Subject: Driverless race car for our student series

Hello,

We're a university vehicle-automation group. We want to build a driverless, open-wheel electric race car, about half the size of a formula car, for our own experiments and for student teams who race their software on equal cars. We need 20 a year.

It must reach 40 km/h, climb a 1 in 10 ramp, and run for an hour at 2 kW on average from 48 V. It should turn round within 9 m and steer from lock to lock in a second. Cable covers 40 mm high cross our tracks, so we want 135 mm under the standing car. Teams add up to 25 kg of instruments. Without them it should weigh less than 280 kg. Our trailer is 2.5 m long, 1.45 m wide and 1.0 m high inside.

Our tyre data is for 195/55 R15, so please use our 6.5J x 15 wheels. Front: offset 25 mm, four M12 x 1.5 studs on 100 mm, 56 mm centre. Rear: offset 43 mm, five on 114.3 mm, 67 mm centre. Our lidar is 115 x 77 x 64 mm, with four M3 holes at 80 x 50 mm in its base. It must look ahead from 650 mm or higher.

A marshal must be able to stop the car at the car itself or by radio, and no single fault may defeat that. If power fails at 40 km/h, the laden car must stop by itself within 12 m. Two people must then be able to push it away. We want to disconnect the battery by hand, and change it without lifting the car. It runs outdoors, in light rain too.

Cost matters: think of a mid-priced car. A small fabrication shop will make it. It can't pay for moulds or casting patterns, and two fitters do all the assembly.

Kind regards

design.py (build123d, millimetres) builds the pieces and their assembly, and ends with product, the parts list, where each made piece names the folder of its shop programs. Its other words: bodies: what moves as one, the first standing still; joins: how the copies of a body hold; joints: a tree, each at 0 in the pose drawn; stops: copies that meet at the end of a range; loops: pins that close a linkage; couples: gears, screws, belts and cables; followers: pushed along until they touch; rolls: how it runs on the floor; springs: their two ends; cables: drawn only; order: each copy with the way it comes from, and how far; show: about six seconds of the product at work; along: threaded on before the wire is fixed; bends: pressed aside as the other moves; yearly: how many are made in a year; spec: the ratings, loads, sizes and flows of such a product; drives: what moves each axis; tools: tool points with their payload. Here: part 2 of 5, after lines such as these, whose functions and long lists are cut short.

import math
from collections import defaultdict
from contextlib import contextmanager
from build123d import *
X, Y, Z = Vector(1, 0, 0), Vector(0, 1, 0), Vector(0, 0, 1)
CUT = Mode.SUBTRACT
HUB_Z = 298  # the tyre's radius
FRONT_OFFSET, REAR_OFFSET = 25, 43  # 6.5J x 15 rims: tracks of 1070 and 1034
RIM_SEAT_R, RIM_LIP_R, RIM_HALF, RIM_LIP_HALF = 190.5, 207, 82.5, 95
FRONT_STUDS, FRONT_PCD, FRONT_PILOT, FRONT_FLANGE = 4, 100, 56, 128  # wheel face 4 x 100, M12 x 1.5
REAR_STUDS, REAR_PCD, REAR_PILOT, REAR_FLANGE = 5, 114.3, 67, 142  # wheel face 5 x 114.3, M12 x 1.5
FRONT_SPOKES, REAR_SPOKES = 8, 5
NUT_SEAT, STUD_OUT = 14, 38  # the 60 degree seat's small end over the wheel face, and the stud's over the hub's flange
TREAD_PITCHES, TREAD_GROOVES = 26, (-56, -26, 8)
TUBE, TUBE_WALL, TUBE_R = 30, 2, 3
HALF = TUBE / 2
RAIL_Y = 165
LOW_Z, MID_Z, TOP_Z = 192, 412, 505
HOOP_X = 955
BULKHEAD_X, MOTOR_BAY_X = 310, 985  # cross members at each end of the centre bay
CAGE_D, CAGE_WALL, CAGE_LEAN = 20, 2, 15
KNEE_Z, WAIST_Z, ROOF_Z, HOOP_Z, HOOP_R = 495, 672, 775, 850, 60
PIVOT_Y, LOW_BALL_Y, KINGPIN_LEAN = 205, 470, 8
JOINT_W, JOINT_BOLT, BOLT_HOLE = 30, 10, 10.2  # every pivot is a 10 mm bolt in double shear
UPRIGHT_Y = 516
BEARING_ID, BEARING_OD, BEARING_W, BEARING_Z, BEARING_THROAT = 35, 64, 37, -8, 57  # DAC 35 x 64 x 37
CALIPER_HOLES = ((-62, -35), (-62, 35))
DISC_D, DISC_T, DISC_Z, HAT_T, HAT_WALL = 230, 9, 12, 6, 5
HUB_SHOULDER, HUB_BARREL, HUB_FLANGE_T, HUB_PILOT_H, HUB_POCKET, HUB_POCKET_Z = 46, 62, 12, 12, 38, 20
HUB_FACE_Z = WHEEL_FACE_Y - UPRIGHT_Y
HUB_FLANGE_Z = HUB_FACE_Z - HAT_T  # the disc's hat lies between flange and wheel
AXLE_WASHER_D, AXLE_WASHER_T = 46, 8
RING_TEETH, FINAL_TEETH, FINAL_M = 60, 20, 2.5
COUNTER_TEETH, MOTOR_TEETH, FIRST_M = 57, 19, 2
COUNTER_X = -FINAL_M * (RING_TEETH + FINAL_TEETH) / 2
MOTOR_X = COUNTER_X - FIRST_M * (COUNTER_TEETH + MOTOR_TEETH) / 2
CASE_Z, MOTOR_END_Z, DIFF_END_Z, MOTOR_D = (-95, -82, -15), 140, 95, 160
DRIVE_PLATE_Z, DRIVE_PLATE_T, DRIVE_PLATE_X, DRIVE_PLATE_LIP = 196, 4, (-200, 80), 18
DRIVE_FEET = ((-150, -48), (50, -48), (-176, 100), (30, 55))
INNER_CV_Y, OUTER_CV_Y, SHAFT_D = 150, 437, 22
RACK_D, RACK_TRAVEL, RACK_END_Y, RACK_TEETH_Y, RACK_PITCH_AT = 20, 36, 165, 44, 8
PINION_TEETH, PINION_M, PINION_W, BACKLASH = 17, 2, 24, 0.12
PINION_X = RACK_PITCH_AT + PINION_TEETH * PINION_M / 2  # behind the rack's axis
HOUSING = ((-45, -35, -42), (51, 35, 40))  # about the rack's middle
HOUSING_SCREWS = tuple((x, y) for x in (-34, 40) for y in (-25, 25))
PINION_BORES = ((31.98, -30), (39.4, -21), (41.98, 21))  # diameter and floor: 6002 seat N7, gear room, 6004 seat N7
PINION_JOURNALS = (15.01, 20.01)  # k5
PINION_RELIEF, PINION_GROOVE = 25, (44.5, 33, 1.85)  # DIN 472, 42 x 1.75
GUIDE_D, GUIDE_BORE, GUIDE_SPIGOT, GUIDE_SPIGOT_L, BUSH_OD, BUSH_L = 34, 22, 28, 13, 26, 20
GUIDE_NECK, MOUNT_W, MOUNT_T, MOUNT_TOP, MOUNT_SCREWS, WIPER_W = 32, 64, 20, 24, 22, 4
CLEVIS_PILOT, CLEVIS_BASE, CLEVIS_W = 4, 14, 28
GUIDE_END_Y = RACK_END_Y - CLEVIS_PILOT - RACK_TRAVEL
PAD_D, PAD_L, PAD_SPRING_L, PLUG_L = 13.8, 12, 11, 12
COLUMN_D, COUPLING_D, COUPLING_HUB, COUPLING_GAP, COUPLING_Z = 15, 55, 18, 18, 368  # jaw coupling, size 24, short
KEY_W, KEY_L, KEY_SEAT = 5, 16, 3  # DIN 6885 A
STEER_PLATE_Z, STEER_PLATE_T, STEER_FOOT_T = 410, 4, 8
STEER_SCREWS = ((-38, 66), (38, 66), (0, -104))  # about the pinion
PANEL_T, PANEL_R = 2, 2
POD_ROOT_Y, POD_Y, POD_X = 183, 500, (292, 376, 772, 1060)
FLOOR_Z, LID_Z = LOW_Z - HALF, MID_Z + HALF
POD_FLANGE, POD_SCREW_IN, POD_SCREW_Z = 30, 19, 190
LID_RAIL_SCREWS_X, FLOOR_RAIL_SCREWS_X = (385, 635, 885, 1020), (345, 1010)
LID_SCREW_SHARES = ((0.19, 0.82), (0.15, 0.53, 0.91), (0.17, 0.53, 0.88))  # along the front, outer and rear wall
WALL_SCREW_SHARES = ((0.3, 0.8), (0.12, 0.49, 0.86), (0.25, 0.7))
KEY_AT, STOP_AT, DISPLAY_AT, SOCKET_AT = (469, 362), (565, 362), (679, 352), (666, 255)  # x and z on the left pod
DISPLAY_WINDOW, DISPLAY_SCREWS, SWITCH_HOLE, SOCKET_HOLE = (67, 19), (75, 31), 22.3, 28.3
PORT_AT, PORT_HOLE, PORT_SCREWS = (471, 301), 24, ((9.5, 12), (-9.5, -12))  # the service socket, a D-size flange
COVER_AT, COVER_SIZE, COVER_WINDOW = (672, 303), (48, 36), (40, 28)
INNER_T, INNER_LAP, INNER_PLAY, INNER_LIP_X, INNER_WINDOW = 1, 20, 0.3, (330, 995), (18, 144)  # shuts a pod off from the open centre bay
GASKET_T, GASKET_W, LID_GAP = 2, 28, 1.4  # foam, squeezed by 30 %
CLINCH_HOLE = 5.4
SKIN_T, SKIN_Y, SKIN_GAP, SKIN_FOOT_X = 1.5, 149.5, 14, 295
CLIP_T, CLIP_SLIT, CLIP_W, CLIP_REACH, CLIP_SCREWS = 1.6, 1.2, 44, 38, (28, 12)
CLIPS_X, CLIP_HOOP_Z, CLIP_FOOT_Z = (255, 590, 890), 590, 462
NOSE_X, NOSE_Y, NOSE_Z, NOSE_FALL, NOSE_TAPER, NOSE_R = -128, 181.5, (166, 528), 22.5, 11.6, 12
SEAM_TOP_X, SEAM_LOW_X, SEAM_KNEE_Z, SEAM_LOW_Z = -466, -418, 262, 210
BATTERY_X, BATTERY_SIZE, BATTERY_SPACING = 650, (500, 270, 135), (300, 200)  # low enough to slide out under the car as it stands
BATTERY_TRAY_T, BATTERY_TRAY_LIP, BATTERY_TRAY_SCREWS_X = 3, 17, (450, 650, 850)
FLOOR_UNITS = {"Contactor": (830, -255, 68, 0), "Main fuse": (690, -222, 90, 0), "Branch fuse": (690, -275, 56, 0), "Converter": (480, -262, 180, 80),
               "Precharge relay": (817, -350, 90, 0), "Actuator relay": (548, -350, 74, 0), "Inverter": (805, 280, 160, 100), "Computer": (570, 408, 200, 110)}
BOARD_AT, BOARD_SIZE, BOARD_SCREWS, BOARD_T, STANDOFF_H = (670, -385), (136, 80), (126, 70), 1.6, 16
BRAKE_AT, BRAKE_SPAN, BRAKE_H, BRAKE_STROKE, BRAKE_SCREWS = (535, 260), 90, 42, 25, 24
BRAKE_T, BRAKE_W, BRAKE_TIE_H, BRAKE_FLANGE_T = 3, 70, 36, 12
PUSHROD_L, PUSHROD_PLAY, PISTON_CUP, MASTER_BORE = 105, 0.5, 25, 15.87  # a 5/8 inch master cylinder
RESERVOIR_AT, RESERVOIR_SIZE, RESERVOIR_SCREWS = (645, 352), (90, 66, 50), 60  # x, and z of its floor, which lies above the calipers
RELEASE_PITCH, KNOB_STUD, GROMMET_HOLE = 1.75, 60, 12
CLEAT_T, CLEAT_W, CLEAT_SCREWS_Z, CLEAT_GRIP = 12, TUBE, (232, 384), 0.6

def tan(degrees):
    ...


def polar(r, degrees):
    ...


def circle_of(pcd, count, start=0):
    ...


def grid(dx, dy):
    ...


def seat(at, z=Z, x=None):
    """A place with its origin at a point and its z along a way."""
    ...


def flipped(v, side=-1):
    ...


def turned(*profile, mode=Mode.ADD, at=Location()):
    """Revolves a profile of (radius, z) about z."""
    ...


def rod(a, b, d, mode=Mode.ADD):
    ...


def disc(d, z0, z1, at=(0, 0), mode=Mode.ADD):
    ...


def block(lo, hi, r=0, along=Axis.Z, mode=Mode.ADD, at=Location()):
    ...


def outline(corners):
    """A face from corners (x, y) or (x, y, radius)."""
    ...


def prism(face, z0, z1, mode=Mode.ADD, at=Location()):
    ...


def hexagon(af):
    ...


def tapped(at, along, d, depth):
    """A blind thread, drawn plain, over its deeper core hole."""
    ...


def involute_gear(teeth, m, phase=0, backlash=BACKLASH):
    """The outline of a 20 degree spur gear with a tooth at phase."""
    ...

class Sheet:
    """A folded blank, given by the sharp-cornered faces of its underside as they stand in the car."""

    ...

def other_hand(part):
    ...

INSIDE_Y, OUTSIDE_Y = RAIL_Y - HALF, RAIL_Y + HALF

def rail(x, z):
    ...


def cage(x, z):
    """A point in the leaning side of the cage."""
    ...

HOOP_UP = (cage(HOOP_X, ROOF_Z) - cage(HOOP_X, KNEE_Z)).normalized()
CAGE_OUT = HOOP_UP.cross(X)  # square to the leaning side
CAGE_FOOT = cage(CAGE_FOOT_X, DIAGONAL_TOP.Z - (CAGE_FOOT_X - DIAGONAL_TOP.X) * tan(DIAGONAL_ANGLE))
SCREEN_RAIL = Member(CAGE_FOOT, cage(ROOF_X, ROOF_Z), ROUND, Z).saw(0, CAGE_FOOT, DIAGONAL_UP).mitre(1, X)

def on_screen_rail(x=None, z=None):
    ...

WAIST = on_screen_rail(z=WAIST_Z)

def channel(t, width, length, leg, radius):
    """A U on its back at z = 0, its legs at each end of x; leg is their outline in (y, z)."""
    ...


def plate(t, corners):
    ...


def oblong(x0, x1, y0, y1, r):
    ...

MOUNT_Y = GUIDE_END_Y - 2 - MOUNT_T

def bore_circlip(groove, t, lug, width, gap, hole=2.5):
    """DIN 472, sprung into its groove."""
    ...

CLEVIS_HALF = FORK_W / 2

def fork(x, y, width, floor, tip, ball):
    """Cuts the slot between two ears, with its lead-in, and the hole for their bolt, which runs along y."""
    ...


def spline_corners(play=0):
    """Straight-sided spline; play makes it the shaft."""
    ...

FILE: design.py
AXLE_WASHER = [(8.25, 0), (AXLE_WASHER_D / 2 - 0.5, 0), (AXLE_WASHER_D / 2, 0.5), (AXLE_WASHER_D / 2, 4), (15, AXLE_WASHER_T), (8.25, AXLE_WASHER_T)]


def make_axle_washer():  # clamps a front bearing's inner rings
    with BuildPart() as washer:
        turned(*AXLE_WASHER)
    return washer.part


def brake_disc(studs, pcd, pilot, flange):
    """Its hat slips over pilot and studs, and the wheel clamps it; it comes off with the wheel and the caliper."""
    bore, inside, outside, top = pilot / 2, flange / 2 + 1.5, flange / 2 + 1.5 + HAT_WALL, DISC_Z + DISC_T
    with BuildPart() as rotor:
        turned((bore + 1, HUB_FLANGE_Z), (inside, HUB_FLANGE_Z), (inside, DISC_Z), (DISC_D / 2, DISC_Z), (DISC_D / 2, top), (outside, top),
               (outside, HUB_FACE_Z - 1), (outside - 1, HUB_FACE_Z), (bore, HUB_FACE_Z), (bore, HUB_FLANGE_Z + 1))
        with BuildSketch(Plane.XY.offset(DISC_Z)):
            with Locations(*circle_of(pcd, studs)):
                Circle(6.5)
            with Locations(*[at for k, r in enumerate((90, 98, 106)) for at in circle_of(2 * r, 8, 6 * k)]):
                Circle(3)
        extrude(amount=HUB_FACE_Z - DISC_Z, mode=CUT)
    return rotor.part


CALIPER_PORT = (-108, 0, -20)


def caliper(piston):
    with BuildPart() as body:
        prism(outline([(-82, -46, 6), (-82, 46, 6), (-124, 50, 10), (-140, 22, 15), (-140, -22, 15), (-124, -50, 10)]), -12, 38)
        disc(piston + 9, -20, 45, (-104, 0))  # the two pistons' bosses
        for x, y in CALIPER_HOLES:
            block((-92, y - 10.5, 0), (x + 11, y + 10.5, 10), r=8)
            disc(10, 0, 10, (x, y), CUT)
        disc(DISC_D + 6, DISC_Z - 0.4, DISC_Z + DISC_T + 0.4, mode=CUT)  # between the pads
        block((-141, -18, 2), (-122, 18, 30), r=3, along=Axis.X, mode=CUT)
        for y in (-30, 30):
            rod((-124, y, -12), (-124, y, -24), 7)  # a bleed nipple at each end: one is on top on either side of the car
    return body.part


def rim_barrel(mid):
    half = [(RIM_SEAT_R, RIM_HALF), (RIM_LIP_R - 3, RIM_HALF + 2), (RIM_LIP_R, RIM_HALF + 6), (RIM_LIP_R, RIM_LIP_HALF - 1), (RIM_LIP_R - 2, RIM_LIP_HALF), (RIM_LIP_R - 7, RIM_LIP_HALF), (RIM_SEAT_R - 5, RIM_HALF + 3)]
    inside = [(RIM_SEAT_R - 5, 58), (168, 42), (168, 8), (181, -8), (RIM_SEAT_R - 5, -60)]
    well = [(RIM_SEAT_R, -60), (186, -6), (173, 10), (173, 40), (RIM_SEAT_R, 56)]
    turned(*[(r, z + mid) for r, z in (*half, *inside, *[(r, -z) for r, z in half[::-1]], *well)])


def nut_seats(pcd, studs):
    for x, y in circle_of(pcd, studs):
        turned((0, -1), (6.5, -1), (6.5, NUT_SEAT), (11.5, NUT_SEAT + 5 * tan(60)), (15, NUT_SEAT + 5 * tan(60)), (15, 80), (0, 80), mode=CUT, at=Pos(x, y))


def make_front_wheel():
    face = [(66, 50), (120, 62), (RIM_SEAT_R + 5, RIM_LIP_HALF - FRONT_OFFSET - 2)]
    with BuildPart() as spokes:
        turned((FRONT_PILOT / 2, 0), (68, 0), (76, 22), (130, 38), (RIM_SEAT_R - 3, 40), (RIM_SEAT_R - 3, RIM_HALF - FRONT_OFFSET + 2), *face[::-1], (FRONT_PILOT / 2, 50))
        with BuildSketch() as windows:
            with BuildLine():
                flank = Spline((76, 0), (84, 18), (112, 37), (150, 53), (184, 62), tangents=((0, 1), (1, 0.22)))
                Line(flank @ 1, (215, 68))
                mirror(about=Plane.XZ)
                Line((215, 68), (215, -68))
            make_face()
        with BuildPart(mode=Mode.PRIVATE) as skin:
            turned((60, 80), *[(r, z - 3) for r, z in face], (RIM_SEAT_R + 5, 80))
        groove = outline([(70, -14), (92, -5.5), (125, -2.5), (160, -3), (188, -6), (188, 6), (160, 3), (125, 2.5), (92, 5.5), (70, 14)])
        for k in range(FRONT_SPOKES):
            prism(windows.sketch.faces()[0], 0, 80, CUT, Rot(0, 0, 360 * (k + 0.5) / FRONT_SPOKES))
            add(Solid.extrude(groove.rotate(Axis.Z, 360 * k / FRONT_SPOKES), (0, 0, 80)) & skin.part, mode=CUT)
        rim_barrel(-FRONT_OFFSET)
        nut_seats(FRONT_PCD, FRONT_STUDS)
    return spokes.part


def make_centre_cap():
    with BuildPart() as cap:
        turned((FRONT_PILOT / 2, 38), (FRONT_PILOT / 2, 50), (33, 50), (33, 58), (28, 63), (22, 63), (21, 62), (0, 64), (0, 60), (25, 58), (25, 38))
    return cap.part


def make_rear_wheel():
    with BuildPart() as spokes:
        turned((REAR_PILOT / 2, 0), (73, 0), (78, 8), (150, 24), (RIM_SEAT_R - 3, 18), (RIM_SEAT_R - 3, 42), (150, 46), (115, 43), (80, 36), (72, 27), (REAR_PILOT / 2, 27))
        window = outline([(70, -24, 18), (70, 24, 18), (200, 121), (260, 0), (200, -121)])
        for k in range(REAR_SPOKES):
            prism(window, 0, 60, CUT, Rot(0, 0, 360 * (k + 0.5) / REAR_SPOKES) * Pos(10, 0))
        rim_barrel(-REAR_OFFSET)
        nut_seats(REAR_PCD, REAR_STUDS)
    return spokes.part


def make_tyre():
    with BuildPart() as tyre:
        with BuildSketch(Plane.XZ):
            with BuildLine():
                Polyline((RIM_SEAT_R, 70), (RIM_SEAT_R, RIM_HALF), (RIM_LIP_R - 3, RIM_HALF + 2), (RIM_LIP_R + 1, RIM_HALF + 5), (RIM_LIP_R + 3, RIM_LIP_HALF))
                ThreePointArc((RIM_LIP_R + 3, RIM_LIP_HALF), (245, 102), (278, 97))
                Line((278, 97), (279, 98))
                ThreePointArc((279, 98), (290, 89), (HUB_Z - 3, 74))
                ThreePointArc((HUB_Z - 3, 74), (HUB_Z - 0.7, 37), (HUB_Z, 0))
                Polyline((HUB_Z - 12, 0), (HUB_Z - 15, 72), (272, 89), (245, 94), (215, 84), (RIM_SEAT_R, 70))
                mirror(about=Plane.XZ)
            make_face()
        revolve(axis=Axis.Z)
        for z in TREAD_GROOVES:
            turned((HUB_Z - 6, z - 2), (HUB_Z + 1, z - 3), (HUB_Z + 1, z + 3), (HUB_Z - 6, z + 2), mode=CUT)
        slots = []
        for k in range(TREAD_PITCHES):  # a long and a short slot on the outer shoulder, a sipe in each rib, two slots on the inner shoulder
            for phase, z, length, slant, width in ((0, 56, 50, 8, 4), (0.5, 64, 26, 8, 4), (0.25, -9, 22, 40, 2), (0.75, -41, 18, -30, 2), (0, -78, 28, -8, 4), (0.5, -78, 28, -8, 4)):
                at = Rot(0, 0, 360 * (k + phase) / TREAD_PITCHES) * Pos(HUB_Z - 7, 0, z) * Rot(slant, 0, 0)
                slots.append(Solid.make_box(10, width, length, Plane((0, -width / 2, -length / 2))).moved(at))
        add(slots, mode=CUT)
    return tyre.part


def make_wheel_stud():
    with BuildPart() as stud:
        turned((0, -HUB_FLANGE_T), (6, -HUB_FLANGE_T), (6, STUD_OUT - 1), (5, STUD_OUT), (0, STUD_OUT))
        prism(hexagon(5), STUD_OUT - 5, STUD_OUT, CUT)
    return stud.part


def make_wheel_nut():
    with BuildPart() as nut:
        turned((0, 0), (6.5, 0), (11, 4.5 * tan(60)), (11, 10), (9, 10), (9, 23), (6, 27), (0, 28))
        prism(hexagon(19), 10, 22)
        disc(12, 0, 22, mode=CUT)
    return nut.part


# ---------------------------------------------------------------- transaxle and half shafts

RING_Z, FIRST_Z = (-48, -24), (-74, -54)
STATOR_Z, AIR_GAP_D = (15, 105), 88
# Ball bearings: x, z, bore, outside, width
DRIVE_BEARINGS = {"Differential bearing": ([(0, -92), (0, 66)], 40, 68, 15), "Gearbox bearing": ([(COUNTER_X, -90), (COUNTER_X, -21), (MOTOR_X, -33), (MOTOR_X, 122)], 17, 40, 12)}


def gear_case_outline(grow):
    with BuildSketch() as hull:
        for x, r in ((0, 81), (MOTOR_X, 73)):
            with Locations((x, 0)):
                Circle(r + grow)
        Polygon((0, 81 + grow), (MOTOR_X, 73 + grow), (MOTOR_X, -73 - grow), (0, -81 - grow), align=None)
    return hull.sketch.faces()[0]


def bearing_seats():
    for places, bore, outside, width in DRIVE_BEARINGS.values():
        for x, z in places:
            disc(outside, z, z + width, (x, 0), CUT)
            disc(bore + 6 if x else outside - 6, z - 1, z + width + 1, (x, 0), CUT)


def drive_feet(feet):
    foot = DRIVE_PLATE_Z + DRIVE_PLATE_T - HUB_Z
    for x, z in feet:
        block((x - 15, foot, z - 15), (x + 15, -40, z + 15), r=5, along=Axis.Y)
        rod((x, foot, z), (x, foot + 15, z), 10, CUT)


CASE_BOLTS = [(88, 0), *[(x, a * y) for a in (-1, 1) for x, y in ((58, 67), (-30, 86), (-120, 83), (-236, 52))]]


def make_gear_case():
    with BuildPart() as case:
        prism(gear_case_outline(6), CASE_Z[1], CASE_Z[2])
        turned((0, CASE_Z[2]), (64, CASE_Z[2]), (60, 50), (42, 66), (40, DIFF_END_Z), (0, DIFF_END_Z))
        drive_feet(DRIVE_FEET[:2] + DRIVE_FEET[3:])
        for at in CASE_BOLTS:
            disc(16, CASE_Z[1], CASE_Z[1] + 20, at)
        prism(gear_case_outline(0), CASE_Z[1], CASE_Z[2] - 6, CUT)
        disc(52, -35, CASE_Z[2], (MOTOR_X, 0))
        disc(52, CASE_Z[2], -5, (COUNTER_X + 5, 0))
        turned((0, -22), (56, -22), (54, 46), (30, 64), (14.05, 84), (14.05, DIFF_END_Z), (0, DIFF_END_Z), mode=CUT)
        disc(22, -35, CASE_Z[2], (MOTOR_X, 0), CUT)
        bearing_seats()
        disc(MOTOR_D + 1, CASE_Z[2], 0, (MOTOR_X, 0), CUT)
        rod((-60, 80, -48), (-60, 96, -48), 12)  # breather
    return case.part


def make_gear_cover():
    with BuildPart() as cover:
        prism(gear_case_outline(6), CASE_Z[1] - 5, CASE_Z[1])
        for at in CASE_BOLTS:
            disc(16, CASE_Z[1] - 5, CASE_Z[1], at)
            prism(hexagon(10), CASE_Z[1] - 9, CASE_Z[1] - 5, at=Pos(*at))
        disc(80, CASE_Z[0], -77)
        disc(52, CASE_Z[0], -78, (COUNTER_X, 0))
        disc(28.1, CASE_Z[0], -77, mode=CUT)
        bearing_seats()
    return cover.part


MOTOR_TERMINALS = [(MOTOR_X - 22 + 22 * k, 97, 70) for k in range(3)]


def make_motor_housing():
    at = (MOTOR_X, 0)
    with BuildPart() as housing:
        disc(MOTOR_D - 12, CASE_Z[2], MOTOR_END_Z, at)
        disc(MOTOR_D, CASE_Z[2], 0, at)
        disc(MOTOR_D, MOTOR_END_Z - 14, MOTOR_END_Z, at)
        for z in range(8, MOTOR_END_Z - 20, 12):
            disc(MOTOR_D, z, z + 4, at)  # cooling fins
        disc(60, MOTOR_END_Z, MOTOR_END_Z + 7, at)  # encoder
        block((MOTOR_X - 38, 60, 45), (MOTOR_X + 38, 90, 95), r=6, along=Axis.Y)
        for x, y, z in MOTOR_TERMINALS:
            rod((x, 90, z), (x, y, z), 14)
        drive_feet(DRIVE_FEET[2:3])
        disc(MOTOR_D - 24, CASE_Z[2] + 6, 120, at, CUT)
        disc(24, CASE_Z[2], 122, at, CUT)
        bearing_seats()
    return housing.part


def make_motor_stator():
    with BuildPart() as stator:
        disc(MOTOR_D - 24, *STATOR_Z)
        disc(AIR_GAP_D + 1, *STATOR_Z, mode=CUT)
        for z0, z1 in ((STATOR_Z[0] - 13, STATOR_Z[0]), (STATOR_Z[1], STATOR_Z[1] + 13)):
            turned((48, z0), (62, z0), (62, z1), (48, z1))  # end windings
    return stator.part


def make_motor_rotor():
    with BuildPart() as rotor:
        turned((0, FIRST_Z[0]), (8.5, FIRST_Z[0]), (8.5, -21), (10.5, -21), (10.5, STATOR_Z[0]), (AIR_GAP_D / 2, STATOR_Z[0]), (AIR_GAP_D / 2, STATOR_Z[1]), (10.5, STATOR_Z[1]), (10.5, 122), (8.5, 122), (8.5, 134), (0, 134))
        prism(involute_gear(MOTOR_TEETH, FIRST_M, 0, 0.25), *FIRST_Z)
    return rotor.part


def make_countershaft():
    with BuildPart() as shaft:
        turned((0, -90), (8.5, -90), (8.5, -78), (10.5, -78), (10.5, -21), (8.5, -21), (8.5, -9), (0, -9))
        prism(involute_gear(COUNTER_TEETH, FIRST_M, 0, 0.25), *FIRST_Z)
        prism(involute_gear(FINAL_TEETH, FINAL_M, 0, 0.25), *RING_Z)
    return shaft.part


SIDE_GEAR_Z = (12, 26)  # about the differential's middle


def make_differential():
    with BuildPart() as carrier:
        turned((0, -92), (20, -92), (20, -77), (23, -77), (23, -52), (48, RING_Z[0]), (48, 30), (23, 48), (23, 66), (20, 66), (20, 81), (0, 81))
        prism(involute_gear(RING_TEETH, FINAL_M, 180 / RING_TEETH, 0.25), *RING_Z)
        disc(72, -SIDE_GEAR_Z[1], SIDE_GEAR_Z[1], mode=CUT)
        disc(28.1, -92, 81, mode=CUT)
        rod((0, -40, 0), (0, 40, 0), 12)  # cross pin with its two spider gears
        for way in (Y, -Y):
            turned((0, 17), (10.5, 17), (18.5, 30), (0, 33), at=seat((0, 0, 0), way))
    return carrier.part


def make_side_gear():
    with BuildPart() as gear:
        turned((0, SIDE_GEAR_Z[0]), (18.5, SIDE_GEAR_Z[0]), (30, 19), (30, SIDE_GEAR_Z[1] - 0.1), (14, SIDE_GEAR_Z[1] - 0.1), (14, DIFF_END_Z), (0, DIFF_END_Z))
        prism(outline(spline_corners()), 55, DIFF_END_Z, CUT)
    return gear.part


def plain_bearing(bore, outside, width):
    with BuildPart() as bearing:
        lip = (outside - bore) / 7
        a, b = bore / 2 + 0.02, outside / 2
        turned((a, 0), (a + lip, 0), (a + lip, 1), (b - lip, 1), (b - lip, 0), (b, 0), (b, width), (b - lip, width), (b - lip, width - 1), (a + lip, width - 1), (a + lip, width), (a, width))
    return bearing.part


def make_differential_bearing():
    return plain_bearing(*DRIVE_BEARINGS["Differential bearing"][1:])


def make_gearbox_bearing():
    return plain_bearing(*DRIVE_BEARINGS["Gearbox bearing"][1:])


CV_BELL, CV_CAGE, CV_RACE = 34, 26, 19


def cv_bell(shoulder, shoulder_d):
    Sphere(CV_BELL)
    block((-40, -40, -40), (40, 40, -11), mode=CUT)
    turned((0, 0), (CV_BELL - 1, 8), (CV_BELL - 1, shoulder - 12), (shoulder_d / 2, shoulder - 6), (shoulder_d / 2, shoulder), (0, shoulder))
    Sphere(CV_CAGE + 0.05, mode=CUT)
    rod((-CV_CAGE - 5, 0, 0), (CV_CAGE + 5, 0, 0), 10.1, CUT)


def make_inner_cv_bell():
    shoulder = INNER_CV_Y - DIFF_END_Z
    with BuildPart() as bell:
        cv_bell(shoulder, 27)
        prism(outline(spline_corners(0.03)), shoulder, shoulder + 38)
    return bell.part


def make_outer_cv_bell():
    shoulder, face = UPRIGHT_Y - OUTER_CV_Y + BEARING_Z - BEARING_W, UPRIGHT_Y - OUTER_CV_Y + HUB_POCKET_Z
    with BuildPart() as bell:
        cv_bell(shoulder, 45)
        prism(outline(spline_corners(0.03)), shoulder, face - 4)
        turned((0, face - 4), (8, face - 4), (8, face + 19), (7, face + 20), (0, face + 20))  # M16
    return bell.part


def make_cv_cage():
    with BuildPart() as ring:
        Sphere(CV_CAGE)
        Box(60, 60, 16, mode=Mode.INTERSECT)
        rod((-CV_CAGE - 4.9, 0, 0), (CV_CAGE + 4.9, 0, 0), 10)
        Sphere(CV_RACE + 0.05, mode=CUT)
        rod((0, -CV_RACE - 4, 0), (0, CV_RACE + 4, 0), 10.1, CUT)
    return ring.part


def cv_race():
    Sphere(CV_RACE)
    Box(60, 60, 20, mode=Mode.INTERSECT)
    rod((0, -CV_RACE - 3.9, 0), (0, CV_RACE + 3.9, 0), 10)


PLUNGE = 4


def make_inner_cv_race():
    with BuildPart() as race:
        cv_race()
        prism(hexagon(17.1), -11, 11, CUT)
    return race.part


SHAFT_L = OUTER_CV_Y - INNER_CV_Y


def make_half_shaft():
    """z runs inboard from the outer joint's centre; the inner end plunges in its race."""
    with BuildPart() as shaft:
        cv_race()
        disc(SHAFT_D, 0, SHAFT_L - 10 - PLUNGE)
        prism(hexagon(17), SHAFT_L - 10 - PLUNGE, SHAFT_L + 10 + PLUNGE)
        disc(SHAFT_D, SHAFT_L + 10 + PLUNGE, SHAFT_L + 12 + PLUNGE)
    return shaft.part


def make_cv_boot():
    folds = [(37, 3), (37, -17), (29, -23), (35, -30), (24, -37), (30, -44), (19, -51), (24, -58), (14, -65), (14, -74)]
    with BuildPart() as boot:
        turned(*folds, (SHAFT_D / 2, -74), (SHAFT_D / 2, -65), *[(r - 2.5, z) for r, z in folds[-3:0:-1]], (CV_BELL + 0.3, 3))
    return boot.part


# ---------------------------------------------------------------- steering

RACK_FIT = RACK_D - 0.04  # f7 in the bushes
RACK_TAP = 22


def make_rack():
    """z along the rack, its teeth toward +x."""
    pitch = math.pi * PINION_M
    flank = lambda x: pitch / 4 + BACKLASH / 2 + (x - RACK_PITCH_AT) * tan(20)
    root, top = RACK_PITCH_AT - 1.25 * PINION_M, RACK_D / 2 + 0.5
    with BuildPart() as rack:
        disc(RACK_FIT, -RACK_END_Y, RACK_END_Y)
        with BuildSketch(Plane.XZ):
            with GridLocations(0, pitch, 1, round(2 * RACK_TEETH_Y / pitch) // 2 * 2 + 1):
                Polygon((root, -flank(root)), (top, -flank(top)), (top, flank(top)), (root, flank(root)), align=None)
        extrude(amount=RACK_D, both=True, mode=CUT)
        for way in (1, -1):
            tapped((0, 0, way * RACK_END_Y), Z * -way, JOINT_BOLT, RACK_TAP)
    return rack.part


COUPLING_SEAT, SHAFT_GAP = (COUPLING_GAP + COUPLING_HUB) / 2, 12  # from the middle of the coupling to that of a hub; between the ends of its shafts
PINION_KEY_Z = COUPLING_Z - COUPLING_SEAT - HUB_Z
PINION_TIP = PINION_M * (PINION_TEETH / 2 + 1)
PINION_END = COUPLING_Z - SHAFT_GAP / 2 - HUB_Z
LOW_JOURNAL_R, HIGH_JOURNAL_R = (d / 2 for d in PINION_JOURNALS)
PINION_LOW = [(LOW_JOURNAL_R - 0.5, -30), (LOW_JOURNAL_R, -29.5), (LOW_JOURNAL_R, -21), (9.5, -21), (9.5, -PINION_W / 2 - 1.5), (11, -PINION_W / 2), (PINION_TIP, -PINION_W / 2)]
PINION_HIGH = [(6.98, PINION_END), (7.48, PINION_END - 0.5), (7.48, 34), (HIGH_JOURNAL_R - 0.5, 34), (HIGH_JOURNAL_R, 33.5), (HIGH_JOURNAL_R, 21), (12.5, 21), (12.5, PINION_W / 2 + 1.5), (14, PINION_W / 2), (PINION_TIP, PINION_W / 2)]


KEY_FLOOR = COLUMN_D / 2 - KEY_SEAT


def key_bar(at, height, mode=Mode.ADD):
    """A round-ended key or its seat, long in x."""
    with BuildSketch(mode=Mode.PRIVATE) as slot:
        SlotOverall(KEY_L, KEY_W)
    prism(slot.sketch.faces()[0], 0, height, mode, at)


def key_seat(z):
    return seat((KEY_FLOOR, 0, z), X, Z)


def make_column_key():
    with BuildPart() as key:
        key_bar(Location(), KEY_W)
    return key.part


def make_pinion():
    with BuildPart() as pinion:
        turned((0, PINION_LOW[0][1]), *PINION_LOW[:-1], *PINION_HIGH[-2::-1], (0, PINION_END))
        prism(involute_gear(PINION_TEETH, PINION_M), -PINION_W / 2, PINION_W / 2)
        key_bar(key_seat(PINION_KEY_Z), KEY_W, CUT)
    return pinion.part


PLUG_TAP, HOUSING_TAP = 16, 16


def make_rack_housing():
    lo, hi = HOUSING
    with BuildPart() as housing:
        block(lo, hi, r=6)
        for d, floor in PINION_BORES:
            disc(d, floor, hi[2], (PINION_X, 0), CUT)
        disc(PINION_RELIEF, lo[2], 0, (PINION_X, 0), CUT)  # clears the inner ring, and lets the press's anvil back it and the pinion; the stand shuts it
        turned((0, 0), (21.5, 0), (21, -0.5), (0, -0.5), mode=CUT, at=Pos(PINION_X, 0, hi[2]))
        disc(PINION_GROOVE[0], PINION_GROOVE[1], sum(PINION_GROOVE[1:]), (PINION_X, 0), CUT)
        rod((0, lo[1], 0), (0, hi[1], 0), GUIDE_SPIGOT, CUT)
        for way in (Y, -Y):
            turned((0, 0), (GUIDE_SPIGOT / 2 + 0.5, 0), (GUIDE_SPIGOT / 2, 0.5), (0, 0.5), mode=CUT, at=seat(way * hi[1], -way))
        rod((lo[0], 0, 0), (0, 0, 0), 14, CUT)
        rod((lo[0], 0, 0), (lo[0] + PLUG_TAP, 0, 0), 16, CUT)  # M16
        for at in HOUSING_SCREWS:
            tapped((*at, lo[2]), Z, 8, HOUSING_TAP)
    return housing.part


GUIDE_L, GUIDE_SHOULDER, BUSH_DEPTH = GUIDE_END_Y - HOUSING[1][1], MOUNT_Y - HOUSING[1][1], BUSH_L + WIPER_W + 1
GUIDE_OUTSIDE = [(GUIDE_SPIGOT / 2 - 0.6, -GUIDE_SPIGOT_L), (GUIDE_SPIGOT / 2 + 0.025, 1.5 - GUIDE_SPIGOT_L), (GUIDE_SPIGOT / 2 + 0.025, 0), (GUIDE_D / 2, 0), (GUIDE_D / 2, GUIDE_SHOULDER),
                 (GUIDE_NECK / 2 - 0.025, GUIDE_SHOULDER), (GUIDE_NECK / 2 - 0.025, GUIDE_L - 0.5), (GUIDE_NECK / 2 - 0.525, GUIDE_L)]
GUIDE_INSIDE = [(BUSH_OD / 2 + 0.5, GUIDE_L), (BUSH_OD / 2, GUIDE_L - 0.5), (BUSH_OD / 2, GUIDE_L - BUSH_DEPTH), (GUIDE_BORE / 2, GUIDE_L - BUSH_DEPTH), (GUIDE_BORE / 2, -GUIDE_SPIGOT_L)]


def make_rack_guide():
    with BuildPart() as guide:
        turned(*GUIDE_OUTSIDE, *GUIDE_INSIDE)
    return guide.part


def make_rack_mount():
    """Carries a guide under its bush, and shuts it in against the housing. z runs along the rack and y up."""
    foot = HOUSING[0][2]
    with BuildPart() as mount:
        prism(outline([(-MOUNT_W / 2, foot), (MOUNT_W / 2, foot), (MOUNT_W / 2, MOUNT_TOP, 20), (-MOUNT_W / 2, MOUNT_TOP, 20)]), 0, MOUNT_T)
        turned((0, 0), (GUIDE_NECK / 2 + 0.3, 0), (GUIDE_NECK / 2, 0.3), (GUIDE_NECK / 2, MOUNT_T), (0, MOUNT_T), mode=CUT)
        for x in (-MOUNT_SCREWS, MOUNT_SCREWS):
            tapped((x, foot, MOUNT_T / 2), Y, 8, HOUSING_TAP)
    return mount.part


BUSH_FIT = BUSH_OD + 0.05  # s7, as sold


def make_rack_wiper():
    with BuildPart() as wiper:
        turned((RACK_FIT / 2, WIPER_W), (RACK_D / 2 + 1.5, 0), (BUSH_FIT / 2, 0), (BUSH_FIT / 2, WIPER_W))
    return wiper.part


def make_rack_bush():
    with BuildPart() as bush:
        turned((RACK_D / 2, 0), (BUSH_FIT / 2, 0), (BUSH_FIT / 2, BUSH_L), (RACK_D / 2, BUSH_L))
        chamfer(bush.edges().filter_by(GeomType.CIRCLE), 0.6)
    return bush.part


CLEVIS_BALL = PIVOT_Y - RACK_END_Y + CLEVIS_PILOT


def make_rack_clevis():
    """z outward from its back, the bolt along y."""
    tip = CLEVIS_BALL + CLEVIS_W / 2
    with BuildPart() as clevis:
        block((-CLEVIS_W / 2, -CLEVIS_HALF, 0), (CLEVIS_W / 2, CLEVIS_HALF, tip), r=3)
        fork(0, 0, CLEVIS_W, CLEVIS_BASE, tip, CLEVIS_BALL)
        disc(RACK_D + 0.05, 0, CLEVIS_PILOT, mode=CUT)
        disc(10.5, 0, CLEVIS_BASE, mode=CUT)
    return clevis.part


PAD = [(PAD_D / 2 - 0.5, 0), (PAD_D / 2, 0.5), (PAD_D / 2, PAD_L - 0.5), (PAD_D / 2 - 0.5, PAD_L)]
PAD_SPRING = dict(wire=1.6, outer=12, active_coils=3.5, free_length=15, fitted_length=PAD_SPRING_L)


def make_rack_pad():
    with BuildPart() as pad:
        turned((0, 0), *PAD, (0, PAD_L))
    return pad.part


def make_pad_spring():
    with BuildPart() as spring:
        disc(PAD_SPRING["outer"], 0, PAD_SPRING_L)
        disc(PAD_SPRING["outer"] - 2 * PAD_SPRING["wire"], 0, PAD_SPRING_L, mode=CUT)
    return spring.part


JAWS, JAW_ANGLE, SPIDER_T, SPIDER_BORE, SPIDER_RING = 3, 36, 14, 20, 30
COUPLING_SCREW = (-16, 7, 0)  # where a hub's clamp screw bears


def jaw_outline(angle):
    return outline([(0, 0), polar(COUPLING_D, angle - JAW_ANGLE / 2), polar(COUPLING_D, angle + JAW_ANGLE / 2)])


def make_coupling_hub():
    """About the middle of its seat, with the jaws toward +z. It slides on the key to meet the other hub, and is clamped there."""
    end, r, (x, y, _) = COUPLING_HUB / 2, COLUMN_D / 2, COUPLING_SCREW
    top = end + (COUPLING_GAP + SPIDER_T) / 2
    with BuildPart() as hub:
        for angle in range(0, 360, 360 // JAWS):
            prism(jaw_outline(angle), end, top)
        disc(COUPLING_D, end, top, mode=Mode.INTERSECT)
        disc(SPIDER_RING, end, top, mode=CUT)
        turned((r + 0.8, -end), (COUPLING_D / 2, -end), (COUPLING_D / 2, end), (r, end), (r, 0.8 - end))
        block((0, -KEY_W / 2 - 0.01, -end), (KEY_FLOOR + KEY_W + 0.3, KEY_W / 2 + 0.01, end), mode=CUT)
        block((-COUPLING_D, -0.75, -end), (0, 0.75, end), mode=CUT)
        for d, start, stop in ((11, y, COUPLING_D), (6.4, 0, y), (6, -COUPLING_D, 0)):
            rod((x, start, 0), (x, stop, 0), d, CUT)
    return hub.part


def make_coupling_spider():
    with BuildPart() as spider:
        disc(COUPLING_D - 1, -SPIDER_T / 2, SPIDER_T / 2)
        for angle in range(0, 360, 180 // JAWS):
            prism(jaw_outline(angle), -SPIDER_T / 2, SPIDER_T / 2, CUT)
        disc(SPIDER_RING, -SPIDER_T / 2, SPIDER_T / 2)
        disc(SPIDER_BORE, -SPIDER_T / 2, SPIDER_T / 2, mode=CUT)
    return spider.part

def ball_bearing_ring(d0, d1, width, shield=0):
    with BuildPart() as ring:
        turned((d0 / 2, 0), (d1 / 2, 0), (d1 / 2, width), (d0 / 2, width))
        for z in (0, width - 0.3) * bool(shield):
            disc(shield, z, z + 0.3, mode=CUT)
    return ring.part


def make_pinion_circlip():
    return bore_circlip(PINION_GROOVE[0], 1.75, 5.9, 4.1, 7.1)


WORM_AXIS, STEER_MOTOR_X = (-45, 64), (35, 112)  # y and z of the worm over the mounting face


def make_steering_gearmotor():
    y, z = WORM_AXIS
    with BuildPart() as case:
        prism(outline([(-50, 78, 11), (50, 78, 11), (50, 0, 30), (12, -116, 10), (-12, -116, 10), (-50, 0, 30)]), 0, STEER_FOOT_T)
        turned((0, -3), (20, -3), (20, 0), (32, 0), (32, 30), (52, 36), (52, 74), (48, 78), (0, 78))
        turned((0, -100), (14, -100), (17, -96), (17, -88), (22, -86), (22, -72), (19, -70), (21, 5), (30, 22), (42, 26), (42, STEER_MOTOR_X[0]), (37, STEER_MOTOR_X[0]),
               (37, 62), (38, 62), (38, 66), (37, 66), (37, STEER_MOTOR_X[1] - 5), (33, STEER_MOTOR_X[1]), (0, STEER_MOTOR_X[1]), at=seat((0, y, z), X))
        for at in circle_of(108, 3, 20):
            disc(16, 58, 78, at)
            prism(hexagon(10), 78, 83, at=Pos(*at))
        for x in (-62, -45):
            block((x, y, z - 20), (x + 4, -10, z + 12))  # ribs
        for a in (-1, 1):
            rod((18, y + a * 28, z + 28), (STEER_MOTOR_X[0] + 6, y + a * 28, z + 28), 13)
        disc(COLUMN_D + 0.1, -3, 70, mode=CUT)
        disc(80, 46, 66, mode=CUT)  # the worm wheel's room
        for at in STEER_SCREWS:
            disc(6.6, 0, STEER_FOOT_T, at, CUT)
    return case.part


def make_steering_sensor_cover():
    with BuildPart() as cover:
        turned((0, 78), (37, 78), (37, 97), (34, 101), (0, 101))
        block((8, -40, 78), (30, -20, 96), r=3)
        disc(STEER_MOTOR_X[0] * 2 - 4, 78, 98, mode=CUT)
        rod((-100, *WORM_AXIS), (5, *WORM_AXIS), 43, CUT)
        turned((0, 4), (21.5, 4), (30.5, 21), (42.5, 25), (42.5, 60), (0, 60), mode=CUT, at=seat((0, *WORM_AXIS), X))
        rod((17, WORM_AXIS[0] + 28, WORM_AXIS[1] + 28), (50, WORM_AXIS[0] + 28, WORM_AXIS[1] + 28), 14, CUT)
    return cover.part


MOTOR_KEY_Z = COUPLING_Z + COUPLING_SEAT - STEER_PLATE_Z - STEER_PLATE_T


def make_steering_output_shaft():
    end = COUPLING_Z + SHAFT_GAP / 2 - STEER_PLATE_Z - STEER_PLATE_T
    with BuildPart() as shaft:
        turned((0, end), (7, end), (7.48, end + 0.5), (7.48, 46.1), (39, 46.1), (39, 65.9), (0, 65.9))
        key_bar(key_seat(MOTOR_KEY_Z), KEY_W, CUT)
    return shaft.part


# ---------------------------------------------------------------- brake unit

BRAKE_BRACKET = channel(BRAKE_T, BRAKE_SPAN, BRAKE_W, [(side * BRAKE_W / 2, BRAKE_H + 26, 8) for side in (1, -1)], BRAKE_T)
for a in (-1, 1):
    BRAKE_BRACKET.cut((a * BRAKE_SPAN / 2, 0, BRAKE_H), 24.2)
    for y in (-BRAKE_SCREWS, BRAKE_SCREWS):
        BRAKE_BRACKET.cut((a * BRAKE_SPAN / 2, y, BRAKE_H), 6.6)
BRAKE_FEET = grid(44, 44)
for at in BRAKE_FEET:
    BRAKE_BRACKET.cut((*at, 0), CLINCH_HOLE)


def make_brake_bracket():
    return BRAKE_BRACKET.build()


BRAKE_TIE = plate(BRAKE_T, oblong(0, BRAKE_SPAN - 2 * BRAKE_T, 0, BRAKE_TIE_H, 1))


def make_brake_tie():  # one on each side takes the pushrod's force from leg to leg
    return BRAKE_TIE.build()


def brake_flange(depth, hole):
    """z runs into the unit from its mounting face, x is up."""
    block((-18, -32, 0), (18, 32, depth), r=10)
    disc(24, -3, 0)
    for y in (-BRAKE_SCREWS, BRAKE_SCREWS):
        disc(hole, 0, depth, (0, y), CUT)


ROD_OUT, ROD_TAP, ACTUATOR_L = 24, 22, 130
BALL_NUT_Z = (20 + BRAKE_STROKE, 60 + BRAKE_STROKE)
RELEASE_HEAD_Z, RELEASE_THREAD_Z, RELEASE_END, RELEASE_TAP = BALL_NUT_Z[1] - 3 - BRAKE_STROKE, 100, ACTUATOR_L + 15, 12


def make_brake_actuator():
    with BuildPart() as case:
        brake_flange(BRAKE_FLANGE_T, 6)
        block((-24, -24, BRAKE_FLANGE_T), (24, 24, 105), r=6)
        block((-26, -26, 105), (80, 26, ACTUATOR_L), r=22)  # belt cover
        disc(48, 22, 105, (53, 0))  # motor with its encoder
        disc(14.1, -3, 20, mode=CUT)
        block((-12.05, -12.05, 20), (12.05, 12.05, BALL_NUT_Z[1]), mode=CUT)
        disc(12.4, BALL_NUT_Z[1], RELEASE_THREAD_Z, mode=CUT)
        disc(12, RELEASE_THREAD_Z, ACTUATOR_L, mode=CUT)  # M12, left-hand
    return case.part


def make_brake_actuator_rod():
    with BuildPart() as ram:
        disc(14, -ROD_OUT, BALL_NUT_Z[0])
        block((-12, -12, BALL_NUT_Z[0]), (12, 12, BALL_NUT_Z[1]))  # ball nut
        disc(8, -ROD_OUT, ROD_TAP - ROD_OUT, mode=CUT)
        disc(17.4, RELEASE_HEAD_Z - 7, BALL_NUT_Z[1] - 3, mode=CUT)  # the release screw's head lies here, and leaves the whole stroke free
        disc(12.4, BALL_NUT_Z[1] - 3, BALL_NUT_Z[1], mode=CUT)
    return ram.part


def make_release_screw():
    """Turned clockwise, it draws the rod back against its spring, so that a dead car can be pushed; it locks itself there."""
    with BuildPart() as screw:
        disc(17, RELEASE_HEAD_Z - 5, RELEASE_HEAD_Z)
        disc(12, RELEASE_HEAD_Z, ACTUATOR_L)
        disc(16, ACTUATOR_L, RELEASE_END)
        disc(8, RELEASE_END - RELEASE_TAP - 2, RELEASE_END, mode=CUT)
    return screw.part


def make_release_knob():
    with BuildPart() as knob:
        with BuildSketch(Plane.XY.offset(13)) as star:
            Circle(20)
            with PolarLocations(22.4, 7):
                Circle(6, mode=CUT)
            fillet(star.vertices(), 2.4)
        extrude(amount=13)
        chamfer(knob.faces().sort_by(Axis.Z)[-1].edges(), 1)
        disc(14, 0, 13)
        disc(9, 0, 15, mode=CUT)
    return knob.part


def make_release_knob_stud():
    with BuildPart() as stud:
        shank(8, KNOB_STUD)
        disc(9, 0, 15)
    return stud.part


def make_grommet():
    with BuildPart() as grommet:
        turned((4, 2), (7.5, 2), (8, 0), (GROMMET_HOLE / 2, 0), (GROMMET_HOLE / 2, -PANEL_T), (8, -PANEL_T), (7.5, -PANEL_T - 2), (4, -PANEL_T - 2))
    return grommet.part


def make_pushrod():
    """Its dome lies loose in the piston's cup, and puts no side load on it; its thread and jam nut set the free play. The tip is at z = 0."""
    with BuildPart() as bar:
        turned((0, -PUSHROD_L), (3.4, -PUSHROD_L), (4, 0.6 - PUSHROD_L), (4, -4.5), (0, -4.5))
        with Locations((0, 0, -4.5)):
            Sphere(4.5)
        prism(hexagon(10), -72, -64)
    return bar.part


MASTER_PORTS, MASTER_INLETS, MASTER_SENSOR = [(0, 18, z) for z in (48, 68, 96, 116)], [(24, 0, z) for z in (38, 92)], (48, 0, 114)  # two outlets and an inlet to each circuit
PISTON_R, PISTON_L, RETURN_SPRING_L = MASTER_BORE / 2 - 0.025, 50, 62


def make_master_cylinder():
    with BuildPart() as body:
        brake_flange(BRAKE_FLANGE_T, 6.6)
        disc(32, BRAKE_FLANGE_T, 125)
        for x, y, z in MASTER_PORTS:
            rod((0, 0, z), (x, y, z), 16)  # M10 x 1 ports
        for x, y, z in MASTER_INLETS:
            rod((0, 0, z), (x, y, z), 13)
        rod((0, 0, MASTER_SENSOR[2]), MASTER_SENSOR, 20)  # pressure sensor
        disc(13, -3, 0, mode=CUT)  # the lip keeps the piston in
        disc(15, 0, PISTON_L + RETURN_SPRING_L, mode=CUT)
        disc(MASTER_BORE, 0, PISTON_L + BRAKE_STROKE, mode=CUT)
    return body.part


def make_master_piston():
    with BuildPart() as piston:
        turned((6, 0), (PISTON_R, 0), (PISTON_R, PISTON_L), (0, PISTON_L), (0, PISTON_CUP), (5, PISTON_CUP))
    return piston.part


def make_return_spring():
    wire, rise = 1.4, RETURN_SPRING_L - 1.4
    with BuildPart() as spring:
        with BuildLine() as path:
            Helix(rise / 12, rise, 6.5, center=(0, 0, PISTON_L + wire / 2))
        with BuildSketch(Plane(path.line @ 0, z_dir=path.line % 0)):
            Circle(wire / 2)
        sweep(path=path.line, is_frenet=True)
    return spring.part


RESERVOIR_OUTLETS = [(x, 52, -12) for x in (-27, 27)]
RESERVOIR_HOLES = [(x, 0, RESERVOIR_SIZE[2] / 2) for x, _ in grid(RESERVOIR_SCREWS, 0)]


def make_brake_reservoir():
    """Its back lies on y = 0."""
    length, width, height = RESERVOIR_SIZE
    with BuildPart() as tank:
        block((-length / 2, 0, 0), (length / 2, width, height), r=8)
        disc(36, height, height + 12, (0, width - 22))
        for x, y, z in RESERVOIR_OUTLETS:
            disc(13, z, 0, (x, y))
        for at in RESERVOIR_HOLES:
            rod(at, Vector(at) + Y * 9, 4, CUT)
    return tank.part


# ---------------------------------------------------------------- pods and floor, laid out on the left side

POD = [Vector(x, -y) for x, y in zip(POD_X, (POD_ROOT_Y, POD_Y, POD_Y, POD_ROOT_Y))]
POD_SIDES = [(a, b, Z.cross((b - a).normalized())) for a, b in zip(POD, POD[1:])]  # from, to and inward of the front, outer and rear wall
POD_LOW = FLOOR_Z - PANEL_T
LID_SCREWS = [a + (b - a) * f + inward * POD_SCREW_IN + Z * LID_Z for (a, b, inward), shares in zip(POD_SIDES, LID_SCREW_SHARES) for f in shares]
WALL_SCREWS = [(a + (b - a) * f + Z * POD_SCREW_Z, inward) for (a, b, inward), shares in zip(POD_SIDES, WALL_SCREW_SHARES) for f in shares]
LID_RAIL_SCREWS = [flipped(rail(x, LID_Z)) for x in LID_RAIL_SCREWS_X]
DISPLAY_HOLES = [Vector(DISPLAY_AT[0] + x, -POD_Y, DISPLAY_AT[1] + z) for x, z in grid(*DISPLAY_SCREWS)]


def pod_face(at):
    return Vector(at[0], -POD_Y, at[1])


def pod_corners(inset, root_y, z):
    """Where the walls' faces meet, inset from the outside, from the front root round to the rear one."""
    lines = [(a + inward * inset, b - a) for a, b, inward in POD_SIDES]
    lines = [(Vector(0, -root_y), X), *lines, (Vector(0, -root_y), X)]
    return [p + u * ((q - p).cross(v).Z / u.cross(v).Z) + Z * z for (p, u), (q, v) in zip(lines, lines[1:])]


PORT_HOLES = [pod_face((PORT_AT[0] + x, PORT_AT[1] + z)) for x, z in PORT_SCREWS]
RELEASE_HOLE = pod_corners(PANEL_T / 2, BRAKE_AT[1], FLOOR_Z + BRAKE_H)[0]  # in the front wall, on the brake actuator's axis


def lip(a, b, out, width, inset, taper):
    """The corners of a flange along a to b, with its ends cut back."""
    way = (b - a).normalized()
    return [tuple(a + way * inset), tuple(b - way * inset), (*(b - way * (inset + taper) + out * width), 3), (*(a + way * (inset + taper) + out * width), 3)]


def pod_wall(controls):
    upright = lambda a, b: [tuple(a + Z * POD_LOW), tuple(a + Z * LID_Z), tuple(b + Z * LID_Z), tuple(b + Z * POD_LOW)]
    sheet = Sheet(PANEL_T, upright(POD[1], POD[2]), Y, PANEL_R)
    walls = [sheet.flange(upright(POD[1], POD[0])), 0, sheet.flange(upright(POD[2], POD[3]))]
    for wall, (a, b, inward) in zip(walls, POD_SIDES):
        sheet.flange(lip(a + Z * LID_Z, b + Z * LID_Z, inward, POD_FLANGE, 8, 28), wall)
    for at in LID_SCREWS:
        sheet.cut(at, CLINCH_HOLE)
    for at, _ in WALL_SCREWS:
        sheet.cut(at, 4.5)
    if controls:
        for at, d in ((KEY_AT, SWITCH_HOLE), (STOP_AT, SWITCH_HOLE), (SOCKET_AT, SOCKET_HOLE), (PORT_AT, PORT_HOLE)):
            sheet.cut(pod_face(at), d)
        sheet.cut(pod_face(KEY_AT) + Z * 11, size=(3.2, 4), r=0.2)  # for the switch's lug
        sheet.cut(pod_face(DISPLAY_AT), size=DISPLAY_WINDOW, r=1)
        sheet.cut(pod_face(COVER_AT), size=COVER_WINDOW, r=3)
        for at in DISPLAY_HOLES + PORT_HOLES:
            sheet.cut(at, 3.2)
    else:
        sheet.cut(RELEASE_HOLE, GROMMET_HOLE)
    return sheet


LEFT_POD_WALL, BLANK_POD_WALL = pod_wall(True), pod_wall(False)


def make_left_pod_wall():
    return LEFT_POD_WALL.build()


def make_right_pod_wall():
    return other_hand(BLANK_POD_WALL.build())


LID_IN, HOOP_ROOM = 2 - OUTSIDE_Y + TUBE - 4, 16
LID_OUTLINE = [(POD_X[0], LID_IN), *[(p.X, p.Y, 3) for p in POD], (POD_X[3], LID_IN), (HOOP_X + HOOP_ROOM, LID_IN), (HOOP_X + HOOP_ROOM, -RAIL_Y - HOOP_ROOM, 10),
               (HOOP_X - HOOP_ROOM, -RAIL_Y - HOOP_ROOM, 10), (HOOP_X - HOOP_ROOM, LID_IN)]
POD_LID, LID_GASKET = (Sheet(t, [(x, y, z, *r) for x, y, *r in LID_OUTLINE], Z) for t, z in ((PANEL_T, LID_Z + LID_GAP), (GASKET_T, LID_Z + LID_GAP - GASKET_T)))
LID_GASKET.open([(*p, 8) for p in pod_corners(GASKET_W, OUTSIDE_Y + INNER_LAP, LID_Z)])
for at in LID_SCREWS + LID_RAIL_SCREWS:
    POD_LID.cut(at, 4.8)
    LID_GASKET.cut(at, 4.8)


def make_pod_lid():
    return POD_LID.build()


def make_lid_gasket():
    return LID_GASKET.build()


CLEAT_POSTS = ((BULKHEAD_X, X), (HOOP_X, -X))  # and the way in which their cleats face
FRONT_LANE, REAR_LANE = (x + way.X * (HALF + CLEAT_T) for x, way in CLEAT_POSTS)  # the harness crosses through the cleats, ahead of and behind the battery


def inner_wall(reservoir):
    """Laid out on the right side. Its ends lap the pod's walls and drain at the foot; its top lip takes the gasket, and the cleats shut its windows."""
    front, second, third, rear = (flipped(p) for p in pod_corners(PANEL_T + INNER_PLAY, OUTSIDE_Y, 0))
    sheet = Sheet(INNER_T, [tuple(p + Z * z) for p, z in ((front, LOW_Z), (rear, LOW_Z), (rear, LID_Z), (front, LID_Z))], Y, INNER_T)
    sheet.flange(lip(*[Vector(x, OUTSIDE_Y, LID_Z) for x in INNER_LIP_X], Y, INNER_LAP, 0, 0))
    for root, far in ((front, second), (rear, third)):
        sheet.flange(lip(root + Z * (POD_LOW + POD_FLANGE), root + Z * (LID_Z - PANEL_T), (far - root).normalized(), INNER_LAP, 3, 0))
    for x in (FRONT_LANE, REAR_LANE):
        sheet.cut((x, OUTSIDE_Y, sum(CLEAT_SCREWS_Z) / 2 + 2), size=INNER_WINDOW, r=5)
    for x, _, z in RESERVOIR_HOLES * reservoir:
        sheet.cut((RESERVOIR_AT[0] + x, OUTSIDE_Y, RESERVOIR_AT[1] + z), 4.5)
    return sheet


INNER_WALL, BLANK_INNER_WALL = inner_wall(True), inner_wall(False)


def make_right_inner_wall():
    return INNER_WALL.build()


def make_left_inner_wall():
    return other_hand(BLANK_INNER_WALL.build())


def unit_screws(name):
    x, y, dx, dy = FLOOR_UNITS[name]
    return [(x + a, y + b) for a, b in grid(dx, dy)]


BOARD_POSTS = [(BOARD_AT[0] + a, BOARD_AT[1] + b) for a, b in grid(*BOARD_SCREWS)]
BATTERY_SCREWS = [(BATTERY_X + a, b) for a, b in grid(*BATTERY_SPACING)]
BATTERY_TRAY_SCREWS = [(x, side * RAIL_Y) for x in BATTERY_TRAY_SCREWS_X for side in (-1, 1)]
FLOOR_RAIL_SCREWS = [(x, side * RAIL_Y) for x in FLOOR_RAIL_SCREWS_X for side in (-1, 1)]
BRAKE_FOOT_SCREWS = [(BRAKE_AT[0] + a, BRAKE_AT[1] + b) for a, b in BRAKE_FEET]
FLOOR_EDGE = pod_corners(PANEL_T, POD_ROOT_Y, POD_LOW)
FLOOR = Sheet(PANEL_T, [tuple(p) for p in FLOOR_EDGE + [flipped(p) for p in FLOOR_EDGE[::-1]]], Z, PANEL_R)
for side in (1, -1):
    for a, b in zip(FLOOR_EDGE, FLOOR_EDGE[1:]):
        FLOOR.flange(lip(flipped(a, side), flipped(b, side), Z, POD_FLANGE, 10, 4))
    for at, inward in WALL_SCREWS:
        FLOOR.cut(flipped(at + inward * PANEL_T, side), CLINCH_HOLE)
for holes, d in ((FLOOR_RAIL_SCREWS + BRAKE_FOOT_SCREWS, 4.8), (BATTERY_TRAY_SCREWS, 7.5), (BOARD_POSTS, 4.2), *[(unit_screws(name), 4.8) for name in FLOOR_UNITS]):
    for at in holes:
        FLOOR.cut((*at, POD_LOW), d)
FLOOR.cut((BATTERY_X, 0, POD_LOW), size=(BATTERY_SIZE[0] + 12, 2 * INSIDE_Y), r=10)
TRAY_ENDS, TRAY_SIDE = [BATTERY_X + way * (BATTERY_SIZE[0] / 2 + 20) for way in (-1, 1)], OUTSIDE_Y - BATTERY_TRAY_T
BATTERY_TRAY = Sheet(BATTERY_TRAY_T, [(x, y, 0) for x, y, _ in oblong(*TRAY_ENDS, -TRAY_SIDE, TRAY_SIDE, 0)], Z, BATTERY_TRAY_T)
for y in (-TRAY_SIDE, TRAY_SIDE):  # it is carried by these lips, and stands and slides on them with room for the fingers
    BATTERY_TRAY.flange(lip(*[Vector(x, y) for x in TRAY_ENDS], -Z, BATTERY_TRAY_LIP, 0, 0))
for holes, d in ((BATTERY_SCREWS, 6.8), (BATTERY_TRAY_SCREWS, 7.5)):
    for at in holes:
        BATTERY_TRAY.cut((*at, 0), d)


def make_floor():
    return FLOOR.build()


def make_battery_tray():  # with the service plug pulled, six screws let the battery down through the floor
    return BATTERY_TRAY.build()


# ---------------------------------------------------------------- side panels and nose, laid out on the right side

SKIN_IN = CAGE_D / 2 + CLIP_T
SCREEN_IN = CAGE_OUT.cross(SCREEN_RAIL.way)  # in the cage's side, from the screen rail toward the panel
CLIP_SEATS = [seat(at, CAGE_OUT, toward) for at, toward in (
    (on_screen_rail(CLIPS_X[0]), SCREEN_IN), (cage(CLIPS_X[1], WAIST_Z), -HOOP_UP), (cage(CLIPS_X[2], WAIST_Z), -HOOP_UP), (cage(HOOP_X, CLIP_HOOP_Z), -X))]
CLIP_HOLES = [(CLIP_SCREWS[0], a * CLIP_SCREWS[1], -SKIN_IN) for a in (-1, 1)]
FOOT_CLIP, FOOT_CLIP_PAD = seat(rail(HOOP_X, CLIP_FOOT_Z), Y, -X), RAIL_Y - SKIN_Y - SKIN_IN  # below the crease the panel stands further in


def side_panel():
    inset = -CAGE_OUT * SKIN_IN
    edge = lambda f, key: (p := CAGE_FOOT + SCREEN_IN * SKIN_GAP + inset) + SCREEN_RAIL.way * ((f - key(p)) / key(SCREEN_RAIL.way))
    nose, top = edge(SKIN_Y, lambda v: v.Y), edge((WAIST - HOOP_UP * SKIN_GAP + inset).Z, lambda v: v.Z)
    rear, low = HOOP_X - SKIN_GAP, LID_Z + PANEL_T
    crease = [tuple(nose), (rear, SKIN_Y, nose.Z)]
    sheet = Sheet(SKIN_T, [*crease, (rear, top.Y, top.Z, 5), (*top, 20)], -CAGE_OUT, SKIN_T)
    sheet.flange([*crease, (rear, SKIN_Y, low, 5), (SKIN_FOOT_X, SKIN_Y, low, 10)])
    for at in (*CLIP_SEATS, FOOT_CLIP * Pos(0, 0, -FOOT_CLIP_PAD)):
        for hole in CLIP_HOLES:
            sheet.cut((at * Pos(hole)).position, 4.8)
    return sheet


SIDE_PANEL = side_panel()


def make_right_side_panel():
    return SIDE_PANEL.build()


def make_left_side_panel():
    return other_hand(SIDE_PANEL.build())


def make_panel_clip():
    """A P-clip round the cage's tube; two screws through the panel draw its legs together."""
    leg = CLIP_T - SKIN_IN
    with BuildPart() as clip:
        rod((0, -CLIP_W / 2, 0), (0, CLIP_W / 2, 0), CAGE_D + 2 * CLIP_T)
        block((0, -CLIP_W / 2, leg), (CLIP_REACH, CLIP_W / 2, leg + CLIP_SLIT + CLIP_T))
        rod((0, -CLIP_W / 2, 0), (0, CLIP_W / 2, 0), CAGE_D, CUT)
        block((0, -CLIP_W / 2, leg), (CLIP_REACH, CLIP_W / 2, leg + CLIP_SLIT), mode=CUT)
        block((0, -CLIP_W / 2, -SKIN_IN), (CLIP_REACH, CLIP_W / 2, leg))
        for x, y, z in CLIP_HOLES:
            disc(4.5, z, 0, (x, y), CUT)
    return clip.part


def make_clip_pad():
    with BuildPart() as pad:
        block((SKIN_GAP + 2, -CLIP_W / 2, -SKIN_IN - FOOT_CLIP_PAD), (CLIP_REACH, CLIP_W / 2, -SKIN_IN), r=2)
        for x, y, z in CLIP_HOLES:
            disc(4.5, z - FOOT_CLIP_PAD, z, (x, y), CUT)
    return pad.part


def nose_y(x):
    return NOSE_Y + (x - NOSE_X) * tan(NOSE_TAPER)


def nose_top(x):
    return NOSE_Z[1] + (x - NOSE_X) * tan(NOSE_FALL)


def nose_low(x):
    return NOSE_Z[0] + (SEAM_LOW_Z - NOSE_Z[0]) * (x - NOSE_X) / (SEAM_LOW_X - NOSE_X)


def on_nose(x, z, side=1):
    return (x, side * nose_y(x), z)


NOSE_UP, NOSE_OUT = Vector(-tan(NOSE_FALL), 0, 1).normalized(), Vector(-tan(NOSE_TAPER), 1, 0).normalized()
TIP_SCREWS = [(flipped(at, side), flipped(out, side)) for side in (1, -1) for at, out in (
    ((SEAM_TOP_X + 9, 55, nose_top(SEAM_TOP_X + 9)), NOSE_UP), (on_nose(SEAM_LOW_X - 5, 300), NOSE_OUT), (on_nose(SEAM_LOW_X + 9, 235), NOSE_OUT))]
